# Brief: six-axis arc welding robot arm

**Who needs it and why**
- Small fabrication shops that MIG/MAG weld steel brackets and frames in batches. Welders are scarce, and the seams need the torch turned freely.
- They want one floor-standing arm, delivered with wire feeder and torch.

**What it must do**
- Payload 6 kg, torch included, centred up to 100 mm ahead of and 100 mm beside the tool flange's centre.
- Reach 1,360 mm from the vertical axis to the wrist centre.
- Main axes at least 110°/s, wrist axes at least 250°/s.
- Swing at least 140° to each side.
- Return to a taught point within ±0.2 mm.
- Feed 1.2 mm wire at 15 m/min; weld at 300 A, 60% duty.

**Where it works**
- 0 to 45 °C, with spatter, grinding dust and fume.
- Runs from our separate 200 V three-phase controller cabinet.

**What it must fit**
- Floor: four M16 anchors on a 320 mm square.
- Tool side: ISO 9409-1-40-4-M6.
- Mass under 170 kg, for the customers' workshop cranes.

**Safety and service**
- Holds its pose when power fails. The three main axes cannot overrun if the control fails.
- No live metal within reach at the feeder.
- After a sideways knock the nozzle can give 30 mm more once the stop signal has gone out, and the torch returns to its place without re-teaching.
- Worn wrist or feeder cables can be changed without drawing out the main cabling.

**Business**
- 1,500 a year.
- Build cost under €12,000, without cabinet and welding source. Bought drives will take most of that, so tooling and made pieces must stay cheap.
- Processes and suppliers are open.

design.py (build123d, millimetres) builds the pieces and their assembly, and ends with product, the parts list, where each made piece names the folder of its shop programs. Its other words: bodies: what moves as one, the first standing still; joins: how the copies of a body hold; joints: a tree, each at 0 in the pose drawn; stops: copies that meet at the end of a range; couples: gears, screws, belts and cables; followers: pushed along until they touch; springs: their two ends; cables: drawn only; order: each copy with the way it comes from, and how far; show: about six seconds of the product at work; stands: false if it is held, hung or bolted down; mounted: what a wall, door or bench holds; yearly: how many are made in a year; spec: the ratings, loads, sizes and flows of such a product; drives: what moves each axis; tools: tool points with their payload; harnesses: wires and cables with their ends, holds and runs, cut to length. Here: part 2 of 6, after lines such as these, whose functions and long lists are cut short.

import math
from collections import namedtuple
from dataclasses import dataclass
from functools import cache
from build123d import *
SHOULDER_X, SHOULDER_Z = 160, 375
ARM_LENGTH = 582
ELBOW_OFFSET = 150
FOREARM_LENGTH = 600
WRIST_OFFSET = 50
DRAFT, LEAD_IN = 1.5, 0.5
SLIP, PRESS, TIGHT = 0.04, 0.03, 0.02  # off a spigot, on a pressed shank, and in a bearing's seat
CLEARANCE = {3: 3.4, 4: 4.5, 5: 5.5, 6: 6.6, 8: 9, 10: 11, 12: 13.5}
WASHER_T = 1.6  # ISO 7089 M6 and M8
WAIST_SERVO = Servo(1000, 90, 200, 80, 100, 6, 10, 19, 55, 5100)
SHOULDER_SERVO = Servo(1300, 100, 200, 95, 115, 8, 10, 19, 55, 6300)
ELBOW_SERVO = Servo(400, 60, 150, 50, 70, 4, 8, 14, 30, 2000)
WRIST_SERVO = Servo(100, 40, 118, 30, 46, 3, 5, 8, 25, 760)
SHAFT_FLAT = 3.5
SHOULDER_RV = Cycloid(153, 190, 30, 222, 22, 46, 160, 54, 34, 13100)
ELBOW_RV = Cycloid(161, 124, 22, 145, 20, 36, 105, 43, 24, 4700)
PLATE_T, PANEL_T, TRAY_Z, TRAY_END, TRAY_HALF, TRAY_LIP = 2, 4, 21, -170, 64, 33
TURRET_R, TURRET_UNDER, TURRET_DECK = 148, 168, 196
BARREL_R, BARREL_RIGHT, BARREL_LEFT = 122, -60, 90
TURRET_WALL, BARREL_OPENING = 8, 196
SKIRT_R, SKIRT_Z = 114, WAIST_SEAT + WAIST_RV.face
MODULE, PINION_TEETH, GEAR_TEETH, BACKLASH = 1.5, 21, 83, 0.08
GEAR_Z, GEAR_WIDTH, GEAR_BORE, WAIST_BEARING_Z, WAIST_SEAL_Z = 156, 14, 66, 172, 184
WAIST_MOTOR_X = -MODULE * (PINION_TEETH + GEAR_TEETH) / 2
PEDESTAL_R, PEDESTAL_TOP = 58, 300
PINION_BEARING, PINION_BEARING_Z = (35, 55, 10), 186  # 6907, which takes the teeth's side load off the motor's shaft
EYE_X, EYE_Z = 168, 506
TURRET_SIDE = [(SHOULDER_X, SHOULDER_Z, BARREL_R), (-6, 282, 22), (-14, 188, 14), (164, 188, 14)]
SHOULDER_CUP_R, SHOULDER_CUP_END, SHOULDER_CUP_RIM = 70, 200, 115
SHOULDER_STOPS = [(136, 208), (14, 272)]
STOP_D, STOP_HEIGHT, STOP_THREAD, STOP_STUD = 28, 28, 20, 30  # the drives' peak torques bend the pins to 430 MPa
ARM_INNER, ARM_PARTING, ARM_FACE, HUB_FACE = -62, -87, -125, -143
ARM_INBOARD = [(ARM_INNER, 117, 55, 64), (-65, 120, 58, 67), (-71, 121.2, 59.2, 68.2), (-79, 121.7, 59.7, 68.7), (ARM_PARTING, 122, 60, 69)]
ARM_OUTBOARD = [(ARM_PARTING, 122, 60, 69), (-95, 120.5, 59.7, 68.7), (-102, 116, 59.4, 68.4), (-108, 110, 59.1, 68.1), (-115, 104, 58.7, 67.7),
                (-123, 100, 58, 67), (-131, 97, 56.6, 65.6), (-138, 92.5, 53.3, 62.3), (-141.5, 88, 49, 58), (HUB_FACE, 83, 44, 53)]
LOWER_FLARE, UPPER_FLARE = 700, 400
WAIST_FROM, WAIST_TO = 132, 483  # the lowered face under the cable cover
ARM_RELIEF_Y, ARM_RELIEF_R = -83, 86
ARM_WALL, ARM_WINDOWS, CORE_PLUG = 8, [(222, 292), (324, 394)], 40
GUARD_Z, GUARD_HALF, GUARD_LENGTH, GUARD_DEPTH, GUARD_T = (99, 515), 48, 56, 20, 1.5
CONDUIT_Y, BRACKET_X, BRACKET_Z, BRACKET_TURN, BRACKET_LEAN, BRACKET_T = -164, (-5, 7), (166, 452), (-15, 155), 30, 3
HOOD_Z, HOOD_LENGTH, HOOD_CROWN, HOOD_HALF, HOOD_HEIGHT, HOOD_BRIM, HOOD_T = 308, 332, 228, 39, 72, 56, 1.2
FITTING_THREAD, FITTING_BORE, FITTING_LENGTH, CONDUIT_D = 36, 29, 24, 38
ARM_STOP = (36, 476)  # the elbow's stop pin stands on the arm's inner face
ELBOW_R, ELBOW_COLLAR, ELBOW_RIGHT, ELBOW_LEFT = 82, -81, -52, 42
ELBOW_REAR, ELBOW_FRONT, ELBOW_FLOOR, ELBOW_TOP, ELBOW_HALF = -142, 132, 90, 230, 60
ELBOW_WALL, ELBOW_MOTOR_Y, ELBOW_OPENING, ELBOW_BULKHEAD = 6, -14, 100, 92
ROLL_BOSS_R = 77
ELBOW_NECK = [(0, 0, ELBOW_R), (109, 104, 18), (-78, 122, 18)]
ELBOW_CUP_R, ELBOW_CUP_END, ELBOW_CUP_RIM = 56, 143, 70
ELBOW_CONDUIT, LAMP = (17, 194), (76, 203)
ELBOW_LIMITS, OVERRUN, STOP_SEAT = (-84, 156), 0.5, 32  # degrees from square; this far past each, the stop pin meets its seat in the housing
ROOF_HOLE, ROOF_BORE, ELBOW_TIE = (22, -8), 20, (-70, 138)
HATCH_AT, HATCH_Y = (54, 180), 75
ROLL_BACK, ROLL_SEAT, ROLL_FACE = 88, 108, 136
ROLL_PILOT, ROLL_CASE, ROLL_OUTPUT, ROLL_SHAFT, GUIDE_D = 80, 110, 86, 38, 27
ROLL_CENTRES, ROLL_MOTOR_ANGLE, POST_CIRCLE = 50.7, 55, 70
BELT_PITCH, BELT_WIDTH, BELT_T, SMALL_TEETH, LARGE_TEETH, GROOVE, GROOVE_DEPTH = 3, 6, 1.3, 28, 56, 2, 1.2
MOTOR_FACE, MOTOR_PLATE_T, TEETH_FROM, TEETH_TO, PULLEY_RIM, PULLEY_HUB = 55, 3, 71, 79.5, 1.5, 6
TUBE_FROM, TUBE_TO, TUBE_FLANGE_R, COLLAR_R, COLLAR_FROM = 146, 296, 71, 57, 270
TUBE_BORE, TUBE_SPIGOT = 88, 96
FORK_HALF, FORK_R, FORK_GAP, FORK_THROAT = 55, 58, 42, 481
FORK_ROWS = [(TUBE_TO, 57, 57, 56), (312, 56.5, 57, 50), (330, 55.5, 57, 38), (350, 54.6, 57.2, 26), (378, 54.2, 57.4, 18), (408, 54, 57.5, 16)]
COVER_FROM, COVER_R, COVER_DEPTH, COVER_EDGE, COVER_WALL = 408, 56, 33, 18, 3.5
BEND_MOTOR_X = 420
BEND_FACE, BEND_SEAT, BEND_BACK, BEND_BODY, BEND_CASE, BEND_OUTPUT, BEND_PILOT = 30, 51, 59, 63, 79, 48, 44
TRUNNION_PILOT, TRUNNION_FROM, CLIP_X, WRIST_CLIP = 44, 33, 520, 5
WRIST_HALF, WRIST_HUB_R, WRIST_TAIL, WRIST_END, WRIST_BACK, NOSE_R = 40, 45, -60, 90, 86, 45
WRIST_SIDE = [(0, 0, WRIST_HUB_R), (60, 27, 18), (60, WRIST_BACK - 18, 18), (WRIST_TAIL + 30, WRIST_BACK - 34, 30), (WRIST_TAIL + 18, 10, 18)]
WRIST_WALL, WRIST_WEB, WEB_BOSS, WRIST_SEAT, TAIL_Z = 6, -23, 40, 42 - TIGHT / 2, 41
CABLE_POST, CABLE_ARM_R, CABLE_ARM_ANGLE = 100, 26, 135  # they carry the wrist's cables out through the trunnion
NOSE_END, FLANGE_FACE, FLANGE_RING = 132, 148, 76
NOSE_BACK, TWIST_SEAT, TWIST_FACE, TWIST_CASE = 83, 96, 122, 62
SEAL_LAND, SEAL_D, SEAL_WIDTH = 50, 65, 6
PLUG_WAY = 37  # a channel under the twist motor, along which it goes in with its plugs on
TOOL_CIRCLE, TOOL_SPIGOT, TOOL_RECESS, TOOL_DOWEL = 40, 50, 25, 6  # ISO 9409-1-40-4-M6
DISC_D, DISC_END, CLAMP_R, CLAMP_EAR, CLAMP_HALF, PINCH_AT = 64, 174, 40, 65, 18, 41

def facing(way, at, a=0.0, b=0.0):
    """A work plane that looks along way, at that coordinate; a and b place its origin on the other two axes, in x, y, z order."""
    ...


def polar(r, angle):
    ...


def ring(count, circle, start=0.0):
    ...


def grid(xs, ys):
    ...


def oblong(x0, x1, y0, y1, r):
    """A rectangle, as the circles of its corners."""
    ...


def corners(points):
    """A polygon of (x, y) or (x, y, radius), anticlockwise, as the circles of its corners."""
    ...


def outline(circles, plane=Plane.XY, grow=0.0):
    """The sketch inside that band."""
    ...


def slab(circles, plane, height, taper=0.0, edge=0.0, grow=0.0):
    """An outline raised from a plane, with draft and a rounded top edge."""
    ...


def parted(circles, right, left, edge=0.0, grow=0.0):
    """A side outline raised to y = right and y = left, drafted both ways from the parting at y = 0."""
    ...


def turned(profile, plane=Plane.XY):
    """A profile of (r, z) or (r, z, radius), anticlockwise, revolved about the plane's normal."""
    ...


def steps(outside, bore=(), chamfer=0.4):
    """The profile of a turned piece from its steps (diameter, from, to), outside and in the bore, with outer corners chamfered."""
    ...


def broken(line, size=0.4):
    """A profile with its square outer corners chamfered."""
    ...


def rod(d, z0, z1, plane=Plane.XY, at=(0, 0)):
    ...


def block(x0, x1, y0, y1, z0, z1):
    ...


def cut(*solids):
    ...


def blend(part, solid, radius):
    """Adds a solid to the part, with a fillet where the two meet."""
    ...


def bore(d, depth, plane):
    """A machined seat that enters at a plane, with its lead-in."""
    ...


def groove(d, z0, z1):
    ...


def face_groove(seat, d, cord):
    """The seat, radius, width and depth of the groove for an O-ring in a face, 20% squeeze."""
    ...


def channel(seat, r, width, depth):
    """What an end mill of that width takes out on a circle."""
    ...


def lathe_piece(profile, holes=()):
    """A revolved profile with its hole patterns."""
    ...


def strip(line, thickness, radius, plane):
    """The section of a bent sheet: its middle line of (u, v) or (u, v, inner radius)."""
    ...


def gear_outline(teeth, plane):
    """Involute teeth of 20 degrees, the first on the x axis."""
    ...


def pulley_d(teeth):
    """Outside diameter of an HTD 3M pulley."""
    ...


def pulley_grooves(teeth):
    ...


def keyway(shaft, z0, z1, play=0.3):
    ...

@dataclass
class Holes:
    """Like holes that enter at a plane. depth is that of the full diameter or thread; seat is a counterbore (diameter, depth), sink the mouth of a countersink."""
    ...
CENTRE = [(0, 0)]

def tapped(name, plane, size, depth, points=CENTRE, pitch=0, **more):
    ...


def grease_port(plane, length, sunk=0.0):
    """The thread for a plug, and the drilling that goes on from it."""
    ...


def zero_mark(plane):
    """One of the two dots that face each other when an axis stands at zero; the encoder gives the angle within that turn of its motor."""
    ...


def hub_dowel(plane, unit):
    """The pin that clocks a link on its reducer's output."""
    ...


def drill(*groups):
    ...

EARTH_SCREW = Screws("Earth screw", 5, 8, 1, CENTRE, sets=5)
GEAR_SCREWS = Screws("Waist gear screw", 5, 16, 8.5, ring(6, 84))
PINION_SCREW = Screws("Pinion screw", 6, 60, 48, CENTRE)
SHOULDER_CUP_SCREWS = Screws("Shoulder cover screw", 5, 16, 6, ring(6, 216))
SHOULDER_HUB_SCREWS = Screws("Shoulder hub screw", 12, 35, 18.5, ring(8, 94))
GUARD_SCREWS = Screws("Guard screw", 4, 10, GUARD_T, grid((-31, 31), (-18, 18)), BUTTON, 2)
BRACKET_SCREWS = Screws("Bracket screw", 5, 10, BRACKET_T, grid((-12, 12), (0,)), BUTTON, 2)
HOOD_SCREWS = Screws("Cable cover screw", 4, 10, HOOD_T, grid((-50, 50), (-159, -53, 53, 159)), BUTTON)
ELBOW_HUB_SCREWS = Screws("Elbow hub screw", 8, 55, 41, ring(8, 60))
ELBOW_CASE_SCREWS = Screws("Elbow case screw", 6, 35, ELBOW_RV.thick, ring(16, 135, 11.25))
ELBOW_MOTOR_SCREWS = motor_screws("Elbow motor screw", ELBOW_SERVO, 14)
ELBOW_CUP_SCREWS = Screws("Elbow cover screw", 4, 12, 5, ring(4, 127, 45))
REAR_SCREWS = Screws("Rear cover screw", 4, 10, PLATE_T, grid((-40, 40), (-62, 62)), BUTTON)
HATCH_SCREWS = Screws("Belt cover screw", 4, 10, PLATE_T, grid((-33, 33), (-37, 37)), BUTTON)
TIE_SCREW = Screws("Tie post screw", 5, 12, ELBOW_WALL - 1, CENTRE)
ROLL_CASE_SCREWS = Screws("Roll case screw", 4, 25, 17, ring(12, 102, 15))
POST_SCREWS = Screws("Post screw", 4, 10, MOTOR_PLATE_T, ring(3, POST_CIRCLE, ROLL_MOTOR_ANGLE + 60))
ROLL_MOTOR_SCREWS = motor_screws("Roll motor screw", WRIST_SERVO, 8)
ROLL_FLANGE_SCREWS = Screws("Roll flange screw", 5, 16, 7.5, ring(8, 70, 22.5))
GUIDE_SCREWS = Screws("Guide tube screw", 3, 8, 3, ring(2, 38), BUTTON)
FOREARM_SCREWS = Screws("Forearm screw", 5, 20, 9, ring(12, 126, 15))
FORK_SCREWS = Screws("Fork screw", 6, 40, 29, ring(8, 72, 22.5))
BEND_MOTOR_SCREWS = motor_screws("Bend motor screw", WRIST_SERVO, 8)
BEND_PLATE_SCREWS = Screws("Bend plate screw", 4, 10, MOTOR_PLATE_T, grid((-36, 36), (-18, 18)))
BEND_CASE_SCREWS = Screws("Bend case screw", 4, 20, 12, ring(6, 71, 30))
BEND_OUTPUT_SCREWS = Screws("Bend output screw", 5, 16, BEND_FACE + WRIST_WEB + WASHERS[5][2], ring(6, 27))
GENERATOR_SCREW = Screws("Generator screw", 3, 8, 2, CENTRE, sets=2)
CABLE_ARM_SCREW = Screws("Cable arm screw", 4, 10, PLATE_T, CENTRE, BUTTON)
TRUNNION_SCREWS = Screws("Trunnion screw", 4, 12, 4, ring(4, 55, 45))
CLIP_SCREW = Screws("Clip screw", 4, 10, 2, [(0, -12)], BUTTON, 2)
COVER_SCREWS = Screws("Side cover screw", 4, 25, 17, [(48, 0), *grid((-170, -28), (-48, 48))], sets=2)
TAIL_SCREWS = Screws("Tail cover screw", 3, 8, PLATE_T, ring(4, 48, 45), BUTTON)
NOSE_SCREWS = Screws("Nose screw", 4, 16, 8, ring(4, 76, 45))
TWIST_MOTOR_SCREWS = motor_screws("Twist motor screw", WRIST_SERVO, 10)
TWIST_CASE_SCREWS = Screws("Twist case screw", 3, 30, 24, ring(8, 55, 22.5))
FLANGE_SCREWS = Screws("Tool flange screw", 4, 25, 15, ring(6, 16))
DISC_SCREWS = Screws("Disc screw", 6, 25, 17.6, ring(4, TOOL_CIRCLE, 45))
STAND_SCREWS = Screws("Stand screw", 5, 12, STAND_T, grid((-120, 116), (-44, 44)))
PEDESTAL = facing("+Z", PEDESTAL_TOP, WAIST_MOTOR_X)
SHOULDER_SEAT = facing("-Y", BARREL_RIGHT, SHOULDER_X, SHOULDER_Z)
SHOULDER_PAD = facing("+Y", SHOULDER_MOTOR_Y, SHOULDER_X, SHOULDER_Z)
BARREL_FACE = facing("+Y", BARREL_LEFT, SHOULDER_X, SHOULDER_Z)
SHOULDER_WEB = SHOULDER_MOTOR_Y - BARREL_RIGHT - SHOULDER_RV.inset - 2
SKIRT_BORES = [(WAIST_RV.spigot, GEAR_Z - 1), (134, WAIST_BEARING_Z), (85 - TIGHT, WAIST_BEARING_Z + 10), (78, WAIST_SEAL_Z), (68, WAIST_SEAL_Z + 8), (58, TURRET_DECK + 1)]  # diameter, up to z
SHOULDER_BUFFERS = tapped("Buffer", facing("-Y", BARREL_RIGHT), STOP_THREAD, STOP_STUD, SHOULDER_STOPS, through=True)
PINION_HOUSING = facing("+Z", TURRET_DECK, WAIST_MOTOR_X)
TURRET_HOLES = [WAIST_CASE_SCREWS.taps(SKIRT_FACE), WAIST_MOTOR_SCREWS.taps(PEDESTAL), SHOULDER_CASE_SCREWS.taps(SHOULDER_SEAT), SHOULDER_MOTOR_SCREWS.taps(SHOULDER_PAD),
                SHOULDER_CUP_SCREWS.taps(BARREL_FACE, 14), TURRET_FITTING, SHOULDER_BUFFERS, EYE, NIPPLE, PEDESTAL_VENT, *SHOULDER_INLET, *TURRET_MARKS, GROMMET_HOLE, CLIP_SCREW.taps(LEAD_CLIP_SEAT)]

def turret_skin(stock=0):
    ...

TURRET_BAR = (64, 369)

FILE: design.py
@cache
def turret_room(stock=0):
    """Round the shoulder motor and over the cable tube."""
    side = [(SHOULDER_X, SHOULDER_Z, BARREL_R), TURRET_SIDE[1], (-12, TURRET_DECK + 8, 16), (172, TURRET_DECK + 8, 16)]
    with BuildPart() as room:
        add(parted(side, BARREL_RIGHT + TURRET_WALL, BARREL_LEFT - TURRET_WALL, 4, -TURRET_WALL))
        add(slab([(126, 188, 8), (160, 191, 8), (160, 210, 8), (118, 210, 8)], facing("-Y", 68), 112))
        cut(turned([(0, -50), (BARREL_R - 6, -50), (BARREL_R - 6, -2, 6), (74, -2), (72 - stock, stock), (0, stock)], SHOULDER_PAD))
        cut(rod(2 * BARREL_R - 10, -14, 0, BARREL_FACE), rod(36, EYE_Z - 30, EYE_Z, at=(EYE_X, 0)))
        cut(*[rod(2 * STOP_THREAD, -STOP_STUD, 0, SHOULDER_BUFFERS.plane, p) for p in SHOULDER_STOPS])
        add(rod(BARREL_OPENING, -20, 5, BARREL_FACE))
        add(turned([(0, TURRET_DECK), (31, TURRET_DECK), (31, TURRET_DECK + 14, 8), (14, TURRET_DECK + 44), (0, TURRET_DECK + 44)]))
        cut(rod(12, -BARREL_LEFT, -BARREL_RIGHT, Plane.XZ, TURRET_BAR))  # the bar that the harness is tied to
    return room.part


@cache
def pedestal_room():
    """Round the waist pinion."""
    with BuildPart() as room:
        add(turned([(0, TURRET_DECK), (PEDESTAL_R - 10, TURRET_DECK, 6), (PEDESTAL_R - 10, PEDESTAL_TOP - 22, 6), (36, PEDESTAL_TOP - 18), (36, PEDESTAL_TOP + 5), (0, PEDESTAL_TOP + 5)], facing("+Z", 0, WAIST_MOTOR_X)))
        cut(turned([(0, TURRET_DECK - 1), (39, TURRET_DECK - 1), (39, TURRET_DECK + 16, 8), (22, TURRET_DECK + 46), (0, TURRET_DECK + 46)]))
    return room.part


def make_turret():
    with BuildPart() as turret:
        add(turret_skin())
        cut(turret_room(), pedestal_room())
        for (d, top), start in zip(SKIRT_BORES, [SKIRT_Z, *[z for _, z in SKIRT_BORES]]):
            cut(bore(d, top - start, facing("-Z", start)))
        cut(rod(40, GEAR_Z - 4, TURRET_DECK + 1, at=(WAIST_MOTOR_X, 0)), bore(WAIST_SERVO.pilot, 7, PEDESTAL), rod(2 * PEDESTAL_R + 2, 0, 10, PEDESTAL))
        cut(rod(PINION_BEARING[1] + SLIP, -PINION_BEARING[2] - 2, 0, PINION_HOUSING))
        cut(bore(SHOULDER_RV.spigot, SHOULDER_RV.inset + 2, SHOULDER_SEAT), bore(SHOULDER_SERVO.pilot, SHOULDER_WEB, SHOULDER_PAD))
        drill(*TURRET_HOLES)
    return turret.part


GEAR_PROFILE = steps([(MODULE * (GEAR_TEETH + 2), GEAR_Z, GEAR_Z + GEAR_WIDTH), (70, GEAR_Z + GEAR_WIDTH, WAIST_BEARING_Z)], [(GEAR_BORE, GEAR_Z, WAIST_BEARING_Z)])
GEAR_HOLES = [GEAR_SCREWS.clear(facing("+Z", GEAR_Z + GEAR_WIDTH), GEAR_WIDTH - GEAR_SCREWS.grip)]


def make_waist_gear():
    with BuildPart() as gear:
        add(turned(GEAR_PROFILE))
        extrude(gear_outline(GEAR_TEETH, facing("+Z", GEAR_Z)), WAIST_BEARING_Z - GEAR_Z, dir=(0, 0, 1), mode=Mode.INTERSECT)
        drill(*GEAR_HOLES)
    return gear.part


SHAFT_END = PEDESTAL_TOP - WAIST_SERVO.shaft_length
PINION_FROM, PINION_TO, PINION_TOP, PINION_KEYWAY = GEAR_Z - 1, GEAR_Z + GEAR_WIDTH + 1, PEDESTAL_TOP - 8, PEDESTAL_TOP - 34
PINION_SEAT = SHAFT_END - PINION_SCREW.grip
PINION_R, SOCKET_R = MODULE * (PINION_TEETH / 2 + 1), WAIST_SERVO.shaft / 2
JOURNAL_D, JOURNAL_TOP = PINION_BEARING[0] + TIGHT / 2, PINION_BEARING_Z + PINION_BEARING[2]
PINION_NECK = (26, PINION_TO, PINION_BEARING_Z - 1)  # the hob's run-out
PINION_PROFILE = broken([(PINION_R, PINION_FROM), (PINION_R, PINION_NECK[2]), (JOURNAL_D / 2, PINION_BEARING_Z), (JOURNAL_D / 2, JOURNAL_TOP),
                         (19.5, JOURNAL_TOP), (19.5, JOURNAL_TOP + 4), (16, JOURNAL_TOP + 4, 1), (16, PINION_TOP), (SOCKET_R, PINION_TOP), (SOCKET_R, SHAFT_END),
                         (3.3, SHAFT_END, 0), (3.3, PINION_SEAT, 0), (5.5, PINION_SEAT), (5.5, PINION_FROM)])
PINION_RELIEF = (25.5, PINION_KEYWAY - 4, PINION_KEYWAY)


def make_waist_pinion():
    with BuildPart() as gaps:
        add(rod(40, PINION_FROM, PINION_TO))
        extrude(gear_outline(PINION_TEETH, facing("+Z", PINION_FROM)), PINION_TO - PINION_FROM, dir=(0, 0, 1), mode=Mode.SUBTRACT)
    with BuildPart() as pinion:
        add(turned(PINION_PROFILE))
        cut(gaps.part, groove(*PINION_NECK), rod(*PINION_RELIEF), keyway(WAIST_SERVO.shaft, PINION_KEYWAY, PINION_TOP))
    return pinion.part


def cup_profile(radius, rim, height, flange, stock=0):
    """A motor cover: a drafted cup of 4 mm wall on a flange."""
    top = radius - (height - flange) * math.tan(math.radians(2))
    return [(radius - 3.9, -stock), (rim + 0.1, -stock), (rim, 0), (rim - 0.5, flange, 2), (radius, flange, 3), (top, height, 12), (0, height), (0, height - 4), (top - 4, height - 4, 8), (radius - 4, 0)][2 * (not stock):]


SHOULDER_CUP = (SHOULDER_CUP_R + 2, SHOULDER_CUP_RIM, SHOULDER_CUP_END - BARREL_LEFT, SHOULDER_CUP_SCREWS.grip + 1)
ELBOW_CUP = (ELBOW_CUP_R, ELBOW_CUP_RIM, ELBOW_CUP_END - ELBOW_LEFT, ELBOW_CUP_SCREWS.grip)
SHOULDER_CUP_HOLES = [SHOULDER_CUP_SCREWS.clear(facing("+Z", SHOULDER_CUP[3]), 1)]
ELBOW_CUP_HOLES = [ELBOW_CUP_SCREWS.clear(facing("-Z", 0))]


def make_shoulder_motor_cover():
    return lathe_piece(cup_profile(*SHOULDER_CUP), SHOULDER_CUP_HOLES)


def make_elbow_motor_cover():
    return lathe_piece(cup_profile(*ELBOW_CUP), ELBOW_CUP_HOLES)


# ================================================================ upper arm
LOWER_SEAT_Y, UPPER_SEAT_Y = BARREL_RIGHT - SHOULDER_RV.face, ELBOW_RIGHT - ELBOW_RV.face
GUARD_SEATS = [facing("-Y", HUB_FACE + GUARD_T, 0, z) for z in GUARD_Z]
BRACKET_FOOT = 44
BRACKET_SEATS = [Plane(facing("-Y", ARM_FACE, x, z).location * Rot(0, 0, turn) * Pos(0, BRACKET_FOOT)) for x, z, turn in zip(BRACKET_X, BRACKET_Z, BRACKET_TURN)]
HOOD_SEAT = facing("-Y", ARM_FACE, 0, HOOD_Z)
ARM_BUFFER = tapped("Buffer", facing("+Y", ARM_INNER, *ARM_STOP), STOP_THREAD, STOP_STUD + 4)
ARM_EARTH = facing("-Y", ARM_FACE, 26, HOOD_Z)
HUB_RINGS = [(facing("+Y", LOWER_SEAT_Y), 68, 2.5), (facing("+Y", UPPER_SEAT_Y, 0, ARM_LENGTH), 43, 1.5)]  # seat, bore and cord of the O-rings inside the hub screws
HUB_GROOVES = [face_groove(*seal) for seal in HUB_RINGS]
# tightened to 55 and 24 kN, the screws press their washers on the casting with 180 MPa, and the hubs hold 3,100 and 860 N m by friction
HUB_SEATS = [SHOULDER_HUB_SCREWS.washered(facing("-Y", HUB_FACE), LOWER_SEAT_Y - HUB_FACE), ELBOW_HUB_SCREWS.washered(facing("-Y", HUB_FACE, 0, ARM_LENGTH), UPPER_SEAT_Y - HUB_FACE)]
HUB_DOWELS = [hub_dowel(seat, unit) for (seat, *_), unit in zip(HUB_RINGS, (SHOULDER_RV, ELBOW_RV))]
HUB_OUTLETS = [hole for z, r, y, length, turn in ((0, 98, -123, 72, -22.5), (ARM_LENGTH, 68.3, -112, 53, 22.5))
               for hole in grease_port(Plane(Pos(0, 0, z) * Rot(0, turn, 0) * facing("-X", -r, y).location), length)]  # the grease leaves between two hub screws
OUTLET_MOUTH = Holes("Grease mouth", HUB_OUTLETS[0].plane.offset(6), CENTRE, 14, 6)  # sinks the lower plug into full wall
ARM_MARKS = [zero_mark(facing("+X", 121.1, ARM_INNER - 7)), zero_mark(facing("+Y", ARM_INNER, 0, ARM_LENGTH - ARM_RELIEF_R - 8))]
ARM_HOLES = [*HUB_SEATS, *HUB_DOWELS, OUTLET_MOUTH, *HUB_OUTLETS, *ARM_MARKS, *[GUARD_SCREWS.taps(p) for p in GUARD_SEATS],
             *[BRACKET_SCREWS.taps(p, ARM_WALL) for p in BRACKET_SEATS], HOOD_SCREWS.taps(HOOD_SEAT), EARTH_SCREW.taps(ARM_EARTH, ARM_WALL), ARM_BUFFER]
GUARD_REBATE, GUARD_REACH = GUARD_HALF - 3, GUARD_LENGTH / 2 + 5
CORE_HOLES = [facing("+Y", ARM_INNER, 0, z) for z in (190, 420)]  # left by the prints that carry the beam's core


def arm_outline(lower, half, upper):
    """The upper arm from the side: two hubs that flare into a straight waist."""
    z0 = math.sqrt((lower + LOWER_FLARE) ** 2 - (half + LOWER_FLARE) ** 2) + 1
    z1 = ARM_LENGTH - math.sqrt((upper + UPPER_FLARE) ** 2 - (half + UPPER_FLARE) ** 2) - 1
    flares = [(half + LOWER_FLARE, z0, -LOWER_FLARE), (half + UPPER_FLARE, z1, -UPPER_FLARE)]
    return [(0, 0, lower), *flares, (0, ARM_LENGTH, upper), *[(-x, z, r) for x, z, r in flares[::-1]]]


def hub_pockets():
    """The pockets that the two reducers lie in."""
    lower, upper, rim = LOWER_SEAT_Y + 4, UPPER_SEAT_Y + 4, ARM_INNER + 1
    return [turned([(0, -131), (28, -131, 5), (30, lower), (97, lower, 2), (98, -92), (112, -92, 2), (113.5, rim), (0, rim)], facing("+Y", 0)),
            turned([(0, -125), (16, -125, 5), (19, upper), (64, upper, 2), (65, ARM_RELIEF_Y), (ARM_RELIEF_R, ARM_RELIEF_Y, 4), (ARM_RELIEF_R + 3, rim), (0, rim)], facing("+Y", 0, 0, ARM_LENGTH))]


@cache
def arm_skin():
    with BuildPart() as skin:
        for half in (ARM_INBOARD, ARM_OUTBOARD):
            loft([outline(arm_outline(*sizes), facing("-Y", y)) for y, *sizes in half])
        scoop = [(HUB_FACE - 5, WAIST_FROM - 4), (ARM_FACE, WAIST_FROM, 5), (ARM_FACE, WAIST_TO, 5), (HUB_FACE - 5, WAIST_TO + 4)]
        extrude(outline(corners(scoop), Plane.YZ), BARREL_R, both=True, mode=Mode.SUBTRACT)
        cut(*hub_pockets())
    return skin.part


@cache
def arm_room():
    """The hollow of the beam with its two windows."""
    with BuildPart() as room:
        inside = corners([(56, WAIST_FROM - 4, 12), (51, 230, 200), (51, WAIST_TO - 4, 12), (-51, WAIST_TO - 4, 12), (-51, 230, 200), (-56, WAIST_FROM - 4, 12)])
        extrude(outline(inside, facing("-Y", ARM_INNER - ARM_WALL)), ARM_INNER - ARM_FACE - 2 * ARM_WALL)
        fillet(room.edges().filter_by(Axis.Y, reverse=True), 5)
        cut(*[slab([(x, z, 8), (x * 1.2, z, 8)], HOOD_SEAT, -18) for x, z in HOOD_SCREWS.points])
        cut(slab(oblong(-STOP_THREAD, 2 * STOP_THREAD, -2 * STOP_THREAD, STOP_THREAD, STOP_THREAD), ARM_BUFFER.plane, ARM_FACE - ARM_INNER))  # round the stop pin
        add([slab(oblong(-28, 28, *span, 14), facing("-Y", ARM_FACE + ARM_WALL + 2), ARM_WALL + 3) for span in ARM_WINDOWS])
    return room.part


def make_upper_arm():
    with BuildPart() as arm:
        add(arm_skin())
        cut(arm_room())
        cut(bore(SHOULDER_RV.output, 4, facing("+Y", LOWER_SEAT_Y + 4)), bore(ELBOW_RV.output, 4, facing("+Y", UPPER_SEAT_Y + 4, 0, ARM_LENGTH)))
        cut(*[bore(CORE_PLUG, ARM_WALL, seat) for seat in CORE_HOLES])
        cut(*[channel(*sizes) for sizes in HUB_GROOVES])
        for seat in GUARD_SEATS:
            cut(slab(oblong(-90, 90, -GUARD_LENGTH / 2 - 2, GUARD_LENGTH / 2 + 2, 0), seat, 5))
            cut(*[slab(oblong(*sorted((side * GUARD_REBATE, side * BARREL_R)), -GUARD_REACH, GUARD_REACH, 6), seat.offset(5), -GUARD_DEPTH - 5) for side in (1, -1)])
        drill(*ARM_HOLES)
    return arm.part


GUARD_LINE = [(x * (GUARD_HALF - GUARD_T / 2), z) for x, z in ((-1, GUARD_T - GUARD_DEPTH), (-1, GUARD_T / 2), (1, GUARD_T / 2), (1, GUARD_T - GUARD_DEPTH))]


def make_guard_plate():
    with BuildPart() as guard:
        extrude(strip(GUARD_LINE, GUARD_T, GUARD_T, Plane.XZ), GUARD_LENGTH / 2, both=True)
        drill(GUARD_SCREWS.clear(facing("+Z", GUARD_T)))
    return guard.part


BRACKET_R, BRACKET_HEIGHT = 30, ARM_FACE - CONDUIT_Y
BRACKET_LEG = Pos(0, -BRACKET_FOOT + BRACKET_T / 2, BRACKET_T / 2) * Rot(-BRACKET_LEAN, 0, 0)
BRACKET_LINE = [*[tuple((BRACKET_LEG * Pos(0, 0, z)).position)[1:] for z in (BRACKET_HEIGHT + BRACKET_R + 1, 0)], (9, BRACKET_T / 2)]
BRACKET_FACE = Plane(BRACKET_LEG * facing("-Y", -BRACKET_T / 2, 0, BRACKET_HEIGHT).location)


def make_conduit_bracket():
    with BuildPart() as bracket:
        extrude(strip(BRACKET_LINE, BRACKET_T, BRACKET_T, Plane.YZ), BRACKET_R + 2, both=True)
        extrude(outline(oblong(-BRACKET_R - 2, BRACKET_R + 2, -90, BRACKET_R, BRACKET_R), BRACKET_FACE), 60, both=True, mode=Mode.INTERSECT)
        cut(*[slab([(side * 19, 10, 0), (side * 40, 10, 0), (side * 40, -30, 0), (side * 33, -30, 0)][::-side], Plane.XY, BRACKET_T) for side in (1, -1)])
        drill(BRACKET_SCREWS.clear(facing("+Z", BRACKET_T)), Holes("Fitting", BRACKET_FACE, CENTRE, FITTING_THREAD + 0.5, BRACKET_T, True))
    return bracket.part


HOOD_LINE = [(-HOOD_BRIM, HOOD_T / 2), (-HOOD_HALF, HOOD_T / 2), (-HOOD_HALF, HOOD_HEIGHT, 32), (HOOD_HALF, HOOD_HEIGHT, 32), (HOOD_HALF, HOOD_T / 2), (HOOD_BRIM, HOOD_T / 2)]
HOOD_END = [(HOOD_LENGTH / 2, -1), (HOOD_LENGTH / 2, 8, 3), (HOOD_CROWN / 2 + 24, 8, 5), (HOOD_CROWN / 2, 36, 5), (HOOD_CROWN / 2, HOOD_HEIGHT + 2)]  # cut back round the conduit's gland


def make_cable_cover():
    with BuildPart() as hood:
        extrude(strip(HOOD_LINE, HOOD_T, HOOD_T, Plane.XZ), HOOD_LENGTH / 2, both=True)
        extrude(outline(corners(HOOD_END + [(-y, *rest) for y, *rest in HOOD_END[::-1]]), Plane.YZ), HOOD_BRIM + 1, both=True, mode=Mode.INTERSECT)
        drill(HOOD_SCREWS.clear(facing("+Z", HOOD_T)))
    return hood.part


# ================================================================ elbow
ELBOW_SEAT, ELBOW_PAD, ELBOW_FACE = facing("-Y", ELBOW_RIGHT), facing("+Y", ELBOW_MOTOR_Y), facing("+Y", ELBOW_LEFT)
ELBOW_WEB = ELBOW_MOTOR_Y - ELBOW_RIGHT - ELBOW_RV.inset - 2
REAR_FACE = facing("-X", ELBOW_REAR, 0, (ELBOW_FLOOR + ELBOW_TOP) / 2)
REAR_OPENING = oblong(-51, 51, -54, 54, 6)
ROOF, ELBOW_EARTH = facing("+Z", ELBOW_TOP), facing("+Z", ELBOW_TOP, -30)
TIE_POST = facing("+Y", ELBOW_HALF - ELBOW_WALL, *ELBOW_TIE)
ROLL_MOUNT = facing("+X", ROLL_SEAT, 0, ELBOW_OFFSET)
ELBOW_FITTING = tapped("Conduit fitting", facing("-Y", -ELBOW_HALF - 1, *ELBOW_CONDUIT), FITTING_THREAD, 11, pitch=1.5, through=True)
LAMP_HOLE = tapped("Lamp", facing("-Y", -ELBOW_HALF - 1, *LAMP), 12, ELBOW_WALL + 1, pitch=1, through=True)
ELBOW_INLET = grease_port(facing("-X", -1 - ELBOW_R, ELBOW_RIGHT + ELBOW_RV.inset + 4), 23)
ELBOW_MARKS = [zero_mark(facing("-Z", 2.6 - ELBOW_R, 0, ELBOW_COLLAR + 5)), zero_mark(facing("+Y", ROLL_BOSS_R, ELBOW_FRONT - 4, ELBOW_OFFSET))]
STOP_FLOOR = facing("-Y", ARM_INNER + STOP_HEIGHT + 1)
STOP_R, STOP_ANGLE = math.dist(ARM_STOP, (0, ARM_LENGTH)), math.degrees(math.atan2(ARM_STOP[1] - ARM_LENGTH, ARM_STOP[0]))
STOP_PAST = OVERRUN - math.degrees((STOP_SEAT - STOP_D) / 2 / STOP_R)
FRONT_STOP = [polar(STOP_R + out, STOP_ANGLE - ELBOW_LIMITS[0] + STOP_PAST) for out in (0, 10)]
REAR_STOP = [polar(STOP_R, STOP_ANGLE - ELBOW_LIMITS[1] - STOP_PAST + back) for back in (0, 16)]
HATCH_FACE = facing("+Y", HATCH_Y, *HATCH_AT)  # beside the roll belt, to lay it on and gauge its tension
HATCH_OUTLINE, HATCH_OPENING = oblong(-40, 40, -44, 44, 8), oblong(-32, 32, -36, 36, 16)
ELBOW_HOLES = [ELBOW_CASE_SCREWS.taps(ELBOW_SEAT), ELBOW_MOTOR_SCREWS.taps(ELBOW_PAD), ELBOW_CUP_SCREWS.taps(ELBOW_FACE, 9), REAR_SCREWS.taps(REAR_FACE), ROLL_CASE_SCREWS.taps(ROLL_MOUNT),
               STAND_SCREWS.taps(ROOF), EARTH_SCREW.taps(ELBOW_EARTH, ELBOW_WALL), ELBOW_FITTING, LAMP_HOLE, TIE_SCREW.clear(TIE_POST.offset(ELBOW_WALL), 1), HATCH_SCREWS.taps(HATCH_FACE)]


@cache
def elbow_skin(stock=0):
    with BuildPart() as skin:
        add(parted(oblong(ELBOW_REAR - 16, ELBOW_FRONT - 4, ELBOW_FLOOR, ELBOW_TOP + 16, 8), -ELBOW_HALF, ELBOW_HALF, 6))
        add(block(ELBOW_REAR - stock, ELBOW_FRONT, -90, 90, 0, ELBOW_TOP + stock), mode=Mode.INTERSECT)
        blend(skin, parted(ELBOW_NECK, ELBOW_RIGHT, ELBOW_LEFT, 8), 8)
        blend(skin, slab([(0, 0, ELBOW_R - 2)], facing("-Y", ELBOW_RIGHT + 10), ELBOW_RIGHT + 10 - ELBOW_COLLAR, DRAFT), 5)
        add(turned([(0, 20), (54, 20), (ROLL_BOSS_R, ELBOW_FRONT - 20, 60), (ROLL_BOSS_R, ELBOW_FRONT + stock), (0, ELBOW_FRONT + stock)], facing("+X", 0, 0, ELBOW_OFFSET)))
        for centre, r in ((ELBOW_CONDUIT, 30), (LAMP, 18)):
            add(slab([(*centre, r)], facing("-Y", 1 - ELBOW_HALF), 2 + stock, 20))
        add(slab(HATCH_OUTLINE, HATCH_FACE.offset(ELBOW_HALF - 1 - HATCH_Y), HATCH_Y - ELBOW_HALF + 1 + stock, 2, grow=1))
    return skin.part


@cache
def elbow_room(stock=0):
    """The box round the roll drive, and the neck down to the elbow motor."""
    half, floor, roof, rail = ELBOW_HALF - ELBOW_WALL, ELBOW_FLOOR + ELBOW_WALL + 1, ELBOW_TOP - ELBOW_WALL, ELBOW_TOP - 18
    with BuildPart() as room:
        add(slab(oblong(-half, half, floor, roof, 6), facing("+X", ELBOW_REAR + 15), ELBOW_BULKHEAD - ELBOW_REAR - 15, edge=4))
        add(slab(REAR_OPENING, REAR_FACE.offset(5), -25))
        add(slab(HATCH_OPENING, HATCH_FACE.offset(5), half - HATCH_Y - 6))
        add(slab([(0, 0, ELBOW_R - 9), (76, floor, 14), (-52, floor, 14)], facing("-Y", ELBOW_LEFT - 9), ELBOW_LEFT - 9 - ELBOW_MOTOR_Y + 2, edge=4))
        cut(turned([(0, -5), (49, -5), (46 - 0.6 * stock, stock), (0, stock)], ELBOW_PAD), rod(50, -11, 0, ELBOW_FITTING.plane))
        cut(*[slab([(x, y, 9), (x, y * 1.3, 9)], facing("+Z", rail + 3), 20) for x, y in STAND_SCREWS.points])
        cut(slab([(*REAR_STOP[0], STOP_SEAT)], STOP_FLOOR.offset(-10), ELBOW_HALF))  # backs the stop pin's seat
        add(rod(ELBOW_OPENING, -12, 5, ELBOW_FACE))
    return room.part


def make_elbow_housing():
    with BuildPart() as elbow:
        add(elbow_skin())
        cut(elbow_room())
        cut(rod(ELBOW_RV.flange + 3, 0, 40, ELBOW_SEAT), bore(ELBOW_RV.spigot, ELBOW_RV.inset + 2, ELBOW_SEAT), bore(ELBOW_SERVO.pilot, ELBOW_WEB, ELBOW_PAD))
        cut(rod(ROLL_CASE + 4, 0, 40, ROLL_MOUNT), bore(ROLL_PILOT, ROLL_SEAT - ELBOW_BULKHEAD, ROLL_MOUNT), bore(ROOF_BORE, ELBOW_WALL, facing("+Z", ELBOW_TOP, *ROOF_HOLE)))
        cut(*[slab([(*p, STOP_SEAT / 2) for p in ends], STOP_FLOOR, STOP_HEIGHT) for ends in (FRONT_STOP, REAR_STOP)])
        drill(*ELBOW_HOLES, *ELBOW_INLET, *ELBOW_MARKS)
    return elbow.part


def make_rear_cover():
    with BuildPart() as cover:
        with BuildSketch():
            RectangleRounded(2 * ELBOW_HALF - 2, ELBOW_TOP - ELBOW_FLOOR - 3, 6)
        extrude(amount=PLATE_T)
        drill(REAR_SCREWS.clear(facing("+Z", PLATE_T)))
    return cover.part


def make_belt_cover():
    with BuildPart() as cover:
        extrude(outline(HATCH_OUTLINE), PLATE_T)
        drill(HATCH_SCREWS.clear(facing("+Z", PLATE_T)))
    return cover.part


ROLL_MOTOR = polar(ROLL_CENTRES, ROLL_MOTOR_ANGLE)
ROLL_PLATE_HOLES = [ROLL_MOTOR_SCREWS.taps(facing("-Z", 0, *ROLL_MOTOR), MOTOR_PLATE_T)]


def make_roll_motor_plate():
    u, v = ROLL_MOTOR
    posts = [(*p, 7) for p in POST_SCREWS.points]
    with BuildPart() as plate:
        add(slab([*posts, (u + 16, v - 16, 5), (u + 16, v + 16, 5), (u - 16, v + 16, 5)], Plane.XY, MOTOR_PLATE_T))
        with BuildSketch():
            Circle(15)
            with Locations(ROLL_MOTOR):
                Circle(WRIST_SERVO.pilot / 2 + 0.2)
            with Locations(*POST_SCREWS.points):
                SlotCenterToCenter(2, CLEARANCE[4], ROLL_MOTOR_ANGLE)  # slides to tension the belt
        extrude(amount=MOTOR_PLATE_T, mode=Mode.SUBTRACT)
        drill(*ROLL_PLATE_HOLES)
    return plate.part


BEND_PLATE_HOLES = [BEND_MOTOR_SCREWS.taps(facing("-Z", 0), MOTOR_PLATE_T)]


def make_bend_motor_plate():
    with BuildPart() as plate:
        with BuildSketch():
            RectangleRounded(88, 50, 7)
            Circle(WRIST_SERVO.pilot / 2 + 0.2, mode=Mode.SUBTRACT)
            with Locations(*BEND_PLATE_SCREWS.points):
                SlotCenterToCenter(3, CLEARANCE[4], mode=Mode.SUBTRACT)  # slides to tension the belt
        extrude(amount=MOTOR_PLATE_T)
        drill(*BEND_PLATE_HOLES)
    return plate.part


SMALL_D, LARGE_D = pulley_d(SMALL_TEETH), pulley_d(LARGE_TEETH)
RIM_FROM, RIM_TO = TEETH_FROM - PULLEY_RIM, TEETH_TO + PULLEY_RIM
FLANGE_BORE, PULLEY_END = 12, TEETH_TO + 4
MOTOR_PULLEY_PROFILE = steps([(18, RIM_FROM - PULLEY_HUB, RIM_FROM), (30, RIM_FROM, TEETH_FROM), (SMALL_D, TEETH_FROM, TEETH_TO), (FLANGE_BORE + 2 * PRESS, TEETH_TO, PULLEY_END)],
                             [(WRIST_SERVO.shaft, RIM_FROM - PULLEY_HUB, PULLEY_END)])
PULLEY_FLANGE_PROFILE = broken([(FLANGE_BORE / 2, TEETH_TO), (13, TEETH_TO), (15, TEETH_TO + 0.4, 0.4), (15, PULLEY_END), (FLANGE_BORE / 2, PULLEY_END)], 0.3)  # flared away from the belt
MOTOR_PULLEY_HOLE = tapped("Set screw", facing("+X", 9, 0, RIM_FROM - PULLEY_HUB / 2), 3, 6, through=True)
ROLL_PULLEY_PROFILE = steps([(LARGE_D, TEETH_FROM, TEETH_TO), (57, TEETH_TO, RIM_TO), (48, RIM_TO, RIM_TO + PULLEY_HUB)], [(ROLL_SHAFT, TEETH_FROM, RIM_TO + PULLEY_HUB)])
ROLL_PULLEY_HOLE = tapped("Set screw", facing("+X", 24, 0, RIM_TO + PULLEY_HUB / 2), 3, 6, through=True)


def make_motor_pulley():
    with BuildPart() as pulley:
        add(turned(MOTOR_PULLEY_PROFILE))
        cut(*pulley_grooves(SMALL_TEETH))
        drill(MOTOR_PULLEY_HOLE)
    return pulley.part


def make_pulley_flange():
    return lathe_piece(PULLEY_FLANGE_PROFILE)


def make_roll_pulley():
    with BuildPart() as pulley:
        add(turned(ROLL_PULLEY_PROFILE))
        cut(*pulley_grooves(LARGE_TEETH))
        drill(ROLL_PULLEY_HOLE)
    return pulley.part


# ================================================================ forearm
ROLL_FLANGE_PROFILE = steps([(2 * ROLL_BOSS_R - 6, ROLL_FACE - 2, TUBE_FROM), (TUBE_BORE - SLIP, TUBE_FROM, TUBE_FROM + 3)], [(ROLL_OUTPUT, ROLL_FACE - 2, ROLL_FACE), (GUIDE_D, ROLL_FACE, TUBE_FROM + 3)])
ROLL_FLANGE_HOLES = [ROLL_FLANGE_SCREWS.clear(facing("+Z", TUBE_FROM + 3), 5.5), FOREARM_SCREWS.taps(facing("+Z", TUBE_FROM), TUBE_FROM - ROLL_FACE + 2), GUIDE_SCREWS.taps(facing("+Z", TUBE_FROM + 3)),
                     zero_mark(facing("+X", ROLL_BOSS_R - 3, 0, ROLL_FACE + 2))]
GUIDE_PROFILE = steps([(GUIDE_D - 0.5, 64, ROLL_FACE - 2), (GUIDE_D - 0.1, ROLL_FACE, TUBE_FROM + 3), (48, TUBE_FROM + 3, TUBE_FROM + 6)], [(23, 64, TUBE_FROM + 6)], 0.6)
GUIDE_HOLES = [GUIDE_SCREWS.clear(facing("+Z", TUBE_FROM + 6))]


def make_roll_flange():
    return lathe_piece(ROLL_FLANGE_PROFILE, ROLL_FLANGE_HOLES)


def make_guide_tube():
    return lathe_piece(GUIDE_PROFILE, GUIDE_HOLES)


TUBE_SEAT = TUBE_FROM + FOREARM_SCREWS.grip
TUBE_WAIST = [(COLLAR_R, TUBE_SEAT + 2.5, 0), (53.8, TUBE_SEAT + 8, 8), (50, COLLAR_FROM - 10, 8)]
FOREARM_TUBE_PROFILE = broken([(TUBE_BORE / 2, TUBE_FROM), (TUBE_FLANGE_R, TUBE_FROM), (TUBE_FLANGE_R, TUBE_SEAT, 0), (COLLAR_R, TUBE_SEAT), *TUBE_WAIST, (COLLAR_R, COLLAR_FROM, 4), (COLLAR_R, TUBE_TO),
                               (TUBE_SPIGOT / 2 - SLIP / 2, TUBE_TO), (TUBE_SPIGOT / 2 - SLIP / 2, TUBE_TO + 3), (26, TUBE_TO + 3), (26, COLLAR_FROM), (TUBE_BORE / 2, COLLAR_FROM)], 0.6)
FOREARM_TUBE_HOLES = [FOREARM_SCREWS.clear(facing("-Z", TUBE_FROM)), FORK_SCREWS.clear(facing("+Z", TUBE_TO + 3))]


def make_forearm_tube():
    return lathe_piece(FOREARM_TUBE_PROFILE, FOREARM_TUBE_HOLES)


FORK_RIGHT, FORK_LEFT = facing("-Y", -FORK_HALF, FOREARM_LENGTH), facing("+Y", FORK_HALF, FOREARM_LENGTH)
FORK_SEAT, BEND_MOUNT = facing("-X", TUBE_TO + 3), facing("-Y", -BEND_SEAT, FOREARM_LENGTH)

BEND_PLATE_SEAT, CLIP_SEAT = facing("-Y", -FORK_HALF, BEND_MOTOR_X), facing("+Y", FORK_HALF, CLIP_X)
FORK_EARTH = facing("+Y", FORK_HALF, CLIP_X - 10, -32)
FORK_SIDE = [(FOREARM_LENGTH, 0, FORK_R), (COVER_FROM, 0, FORK_R)]
FORK_WINDOWS = oblong(BEND_MOTOR_X - 29, BEND_MOTOR_X + 29, -25, 25, 6), oblong(368, 468, -37, 37, 26)
FORK_HOLES = [FORK_SCREWS.taps(FORK_SEAT, 15), BEND_PLATE_SCREWS.taps(BEND_PLATE_SEAT, 8), BEND_CASE_SCREWS.taps(BEND_MOUNT, BEND_SEAT - FORK_GAP), TRUNNION_SCREWS.taps(FORK_LEFT, FORK_HALF - FORK_GAP),
              CLIP_SCREW.taps(CLIP_SEAT, FORK_HALF - FORK_GAP), COVER_SCREWS.taps(FORK_RIGHT), COVER_SCREWS.taps(FORK_LEFT), EARTH_SCREW.taps(FORK_EARTH, FORK_HALF - FORK_GAP),
              zero_mark(facing("+Z", FORK_R - 1.1, FOREARM_LENGTH, FORK_GAP + 4))]
FORK_BAR = (356, -12)


def crowned(w, h, r):
    """A rounded section whose top and bottom fall away from the parting by the draft."""
    side = h - r - (w - r) * math.tan(math.radians(DRAFT))
    return [(0, r - h, r), (w - r, -side, r), (w - r, side, r), (0, h - r, r), (r - w, side, r), (r - w, -side, r)]


@cache
def fork_skin(stock=0):
    with BuildPart() as skin:
        loft([outline(crowned(*sizes), facing("+X", x)) for x, *sizes in FORK_ROWS])
        add(parted(FORK_SIDE, -FORK_HALF - stock, FORK_HALF + stock))
        if stock:
            extrude(skin.faces().sort_by(Axis.X)[0], stock)
    return skin.part


@cache
def fork_room():
    """Round the bend motor, with a window on each side."""
    with BuildPart() as room:
        rows = [(TUBE_TO + 18, 47, 50, 44), (356, 47, 50, 20), (FORK_THROAT - 7, 47, 50, 12)]
        loft([outline(oblong(-w, w, -h, h, r), facing("+X", x)) for x, w, h, r in rows], ruled=True)
        cut(*[rod(14, -FORK_HALF, FORK_HALF, facing("-Y", 0, FOREARM_LENGTH), p) for p in COVER_SCREWS.points])
        cut(rod(10, -FORK_HALF, FORK_HALF, Plane.XZ, FORK_BAR))  # the bar that the wrist cables are tied to
        add([slab(FORK_WINDOWS[0], facing("-Y", -30), 30), slab(FORK_WINDOWS[1], facing("-Y", 60), 30), rod(52, TUBE_TO - 5, TUBE_TO + 20, facing("+X", 0))])
    return room.part


def fork_gap():
    return slab(oblong(FORK_THROAT, FOREARM_LENGTH + 80, -FORK_GAP, FORK_GAP, 5), facing("+Z", -80), 160)


def make_forearm_fork():
    with BuildPart() as fork:
        add(fork_skin())
        cut(fork_room(), fork_gap())
        cut(bore(TUBE_SPIGOT, 3, facing("-X", TUBE_TO)), rod(BEND_CASE + 1, 0, 10, BEND_MOUNT), bore(BEND_BODY, 10, BEND_MOUNT), bore(TRUNNION_PILOT, 14, FORK_LEFT))
        drill(*FORK_HOLES)
    return fork.part


COVER_SIDE = [(0, 0, COVER_R), (COVER_FROM - FOREARM_LENGTH, 0, COVER_R)]
COVER_HOLES = [COVER_SCREWS.clear(facing("+Z", COVER_DEPTH), COVER_DEPTH - COVER_SCREWS.grip)]


@cache
def cover_casting(stock=0):
    rim, lean = facing("+Z", -stock), stock * math.tan(math.radians(2))
    with BuildPart() as room:
        add(slab(COVER_SIDE, rim, COVER_DEPTH + stock - COVER_WALL, 2, COVER_EDGE - COVER_WALL, lean - COVER_WALL))
        cut(*[slab([(*p, 6.5 - lean)], rim, COVER_DEPTH + stock, -2) for p in COVER_SCREWS.points])
    with BuildPart() as cover:
        add(slab(COVER_SIDE, rim, COVER_DEPTH + stock, 2, COVER_EDGE, lean))
        cut(room.part)
    return cover.part


def make_side_cover():
    with BuildPart() as cover:
        add(cover_casting())
        drill(*COVER_HOLES)
    return cover.part


CAP_PROFILE = steps([(BEND_PILOT - SLIP, BEND_BACK - 2, BEND_BACK), (BEND_CASE, BEND_BACK, BEND_BACK + 4), (26, BEND_BACK + 4, TEETH_FROM - 1)],
                    [(16 + SLIP / 2, BEND_BACK - 2, BEND_BACK + 10), (14, BEND_BACK + 10, TEETH_FROM - 1)], 0.3)
CAP_HOLES = [Holes(BEND_CASE_SCREWS.name, facing("+Z", BEND_BACK + 4), BEND_CASE_SCREWS.points, CLEARANCE[4], 4, True)]
SHAFT_FROM, FLAT_TO = BEND_BACK - 9.5, BEND_BACK - 2
GENERATOR_FLOOR = facing("-Z", SHAFT_FROM - 0.5)  # clear of the shaft's end, so that the screw draws the generator's hub and both bearings against the shaft's shoulder
PULLEY_SHAFT_PROFILE = steps([(8, SHAFT_FROM, BEND_BACK + 10), (10, BEND_BACK + 10, TEETH_FROM), (SMALL_D, TEETH_FROM, TEETH_TO)], chamfer=0.3)
PULLEY_SHAFT_TAP = GENERATOR_SCREW.taps(facing("-Z", SHAFT_FROM))


def make_bearing_cap():
    return lathe_piece(CAP_PROFILE, CAP_HOLES)


def make_pulley_shaft():
    with BuildPart() as shaft:
        add(turned(PULLEY_SHAFT_PROFILE))
        cut(*pulley_grooves(SMALL_TEETH), block(SHAFT_FLAT, 5, -5, 5, SHAFT_FROM, FLAT_TO))
        drill(PULLEY_SHAFT_TAP)
    return shaft.part


TRUNNION_PROFILE = broken([(11, TRUNNION_FROM, 2), (15 + TIGHT / 4, TRUNNION_FROM), (15 + TIGHT / 4, WRIST_HALF), (16.5, WRIST_HALF), (16.5, FORK_GAP), (TRUNNION_PILOT / 2 - SLIP / 2, FORK_GAP),
                           (TRUNNION_PILOT / 2 - SLIP / 2, FORK_HALF), (32.5, FORK_HALF), (32.5, FORK_HALF + 4), (11, FORK_HALF + 4, 8)])
TRUNNION_HOLES = [TRUNNION_SCREWS.clear(facing("+Z", FORK_HALF + 4))]


def make_trunnion():
    return lathe_piece(TRUNNION_PROFILE, TRUNNION_HOLES)


# ================================================================ wrist
WRIST_FACE, TAIL_FACE = facing("+X", WRIST_END, 0, WRIST_OFFSET), facing("-X", WRIST_TAIL - 1, 0, TAIL_Z)
WEB_SEAT, WEB_FACE = facing("-Y", -BEND_FACE), facing("+Y", WRIST_WEB)
# tightened to 9.8 kN, the screws press their washers on the casting with 180 MPa, and the hub holds 120 N m by friction
WRIST_HUB = Holes(BEND_OUTPUT_SCREWS.name, WEB_SEAT, BEND_OUTPUT_SCREWS.points, CLEARANCE[5], BEND_FACE + WRIST_WEB, True)
WRIST_DOWEL = Holes("Wrist dowel", WEB_SEAT, [(0, -16)], 4, BEND_FACE + WRIST_WEB, True, reamed=True)
WRIST_POST = tapped("Cable post", WEB_FACE, 4, BEND_FACE + WRIST_WEB, through=True)
WRIST_HOLES = [WRIST_HUB, WRIST_DOWEL, WRIST_POST, NOSE_SCREWS.taps(WRIST_FACE), TAIL_SCREWS.taps(TAIL_FACE, 9), zero_mark(facing("+Y", WRIST_HALF, 0, FORK_R + 3))]


@cache
def wrist_skin(stock=0):
    with BuildPart() as skin:
        add(parted(WRIST_SIDE, -WRIST_HALF, WRIST_HALF, 8))
        blend(skin, turned([(0, 20), (31, 20), (NOSE_R, WRIST_END - 3, 20), (NOSE_R, WRIST_END + stock), (0, WRIST_END + stock)], facing("+X", 0, 0, WRIST_OFFSET)), 8)
        add(rod(58, -10, stock, TAIL_FACE))
    return skin.part


@cache
def wrist_room(stock=0):
    """Round the twist motor and in the hub."""
    with BuildPart() as room:
        add(parted(WRIST_SIDE, WRIST_WEB - 2, TRUNNION_FROM - 2, 4, -WRIST_WALL))
        add([rod(58, -30, 5, WRIST_FACE), rod(38, -15, 5, TAIL_FACE), slab(oblong(-11, 11, -PLUG_WAY, 0, 5), WRIST_FACE.offset(5), -35)])
        cut(turned([(0, -5), (WEB_BOSS / 2 + 2, -5), (WEB_BOSS / 2 - 0.4 * stock, stock), (0, stock)], WEB_FACE))
    return room.part


def make_wrist_body():
    with BuildPart() as wrist:
        add(wrist_skin())
        cut(wrist_room())
        cut(rod(BEND_BODY + 3, 0, 10, facing("-Y", -BEND_FACE - 2)), bore(BEND_OUTPUT, 2, facing("-Y", -BEND_FACE - 2)), bore(TWIST_CASE, WRIST_END - NOSE_BACK + 1, WRIST_FACE))
        cut(bore(WRIST_SEAT, WRIST_HALF - TRUNNION_FROM, facing("+Y", WRIST_HALF)), rod(WEB_BOSS, -12, 0, facing("+Y", WRIST_HALF)))
        drill(*WRIST_HOLES)
    return wrist.part


def make_cable_arm():
    with BuildPart() as arm:
        with BuildSketch():
            add(outline([(0, 0, 6), (CABLE_ARM_R + 3, 0, 6)]))
            with Locations(*grid((CABLE_ARM_R - 4, CABLE_ARM_R + 4), (0,))):
                SlotOverall(4.5, 2.5, 90, mode=Mode.SUBTRACT)  # for the cable tie
        extrude(amount=PLATE_T)
        drill(CABLE_ARM_SCREW.clear(facing("+Z", PLATE_T)))
    return arm.part


def make_tail_cover():
    with BuildPart() as cover:
        with BuildSketch():
            Circle(29)
        extrude(amount=PLATE_T)
        drill(TAIL_SCREWS.clear(facing("+Z", PLATE_T)))
    return cover.part


NOSE_PROFILE = broken([(WRIST_SERVO.pilot / 2, NOSE_BACK), (TWIST_CASE / 2 - SLIP / 2, NOSE_BACK), (TWIST_CASE / 2 - SLIP / 2, WRIST_END), (NOSE_R, WRIST_END), (NOSE_R, WRIST_END + 8), (NOSE_R - 3, WRIST_END + 8),
                       (CLAMP_R - 1, NOSE_END), (SEAL_D / 2, NOSE_END), (SEAL_D / 2, NOSE_END - SEAL_WIDTH), (TWIST_CASE / 2, NOSE_END - SEAL_WIDTH), (TWIST_CASE / 2, TWIST_SEAT), (WRIST_SERVO.pilot / 2, TWIST_SEAT)])
NOSE_SEAT, FLUTE = facing("+Z", WRIST_END + NOSE_SCREWS.grip), 8
NOSE_FLUTES = list(zip(ring(4, 2 * NOSE_R + FLUTE + 2, 45), NOSE_SCREWS.points))
NOSE_HOLES = [NOSE_SCREWS.clear(NOSE_SEAT), TWIST_MOTOR_SCREWS.taps(facing("-Z", NOSE_BACK)), TWIST_CASE_SCREWS.taps(facing("-Z", NOSE_BACK), TWIST_SEAT - NOSE_BACK),
              zero_mark(facing("+X", CLAMP_R, 0, NOSE_END - 4))]


def make_wrist_nose():
    with BuildPart() as nose:
        add(turned(NOSE_PROFILE))
        cut(*[slab([(*p, FLUTE / 2) for p in flute], NOSE_SEAT, NOSE_END - WRIST_END) for flute in NOSE_FLUTES])
        drill(*NOSE_HOLES)
    return nose.part


FLANGE_FLOOR = TWIST_FACE + FLANGE_SCREWS.grip
DOWEL_AT = [(0, TOOL_CIRCLE / 2)]
FLANGE_PROFILE = steps([(30 - SLIP, TWIST_FACE, TWIST_FACE + 2), (SEAL_LAND, TWIST_FACE + 2, NOSE_END + 1), (FLANGE_RING, NOSE_END + 1, FLANGE_FACE - 3), (TOOL_SPIGOT, FLANGE_FACE - 3, FLANGE_FACE)])
TOOL_FACE = facing("+Z", FLANGE_FACE)
FLANGE_HOLES = [FLANGE_SCREWS.clear(facing("+Z", FLANGE_FLOOR)), DISC_SCREWS.taps(facing("+Z", FLANGE_FACE)), Holes("Dowel", facing("+Z", FLANGE_FACE), DOWEL_AT, TOOL_DOWEL, 6, reamed=True),
                zero_mark(facing("+X", FLANGE_RING / 2, 0, NOSE_END + 5))]
DISC_PROFILE = steps([(TOOL_RECESS - SLIP, FLANGE_FACE - 5, FLANGE_FACE), (DISC_D, FLANGE_FACE, DISC_END)])
DISC_SUNK = DISC_END - FLANGE_FACE - DISC_SCREWS.grip + WASHER_T
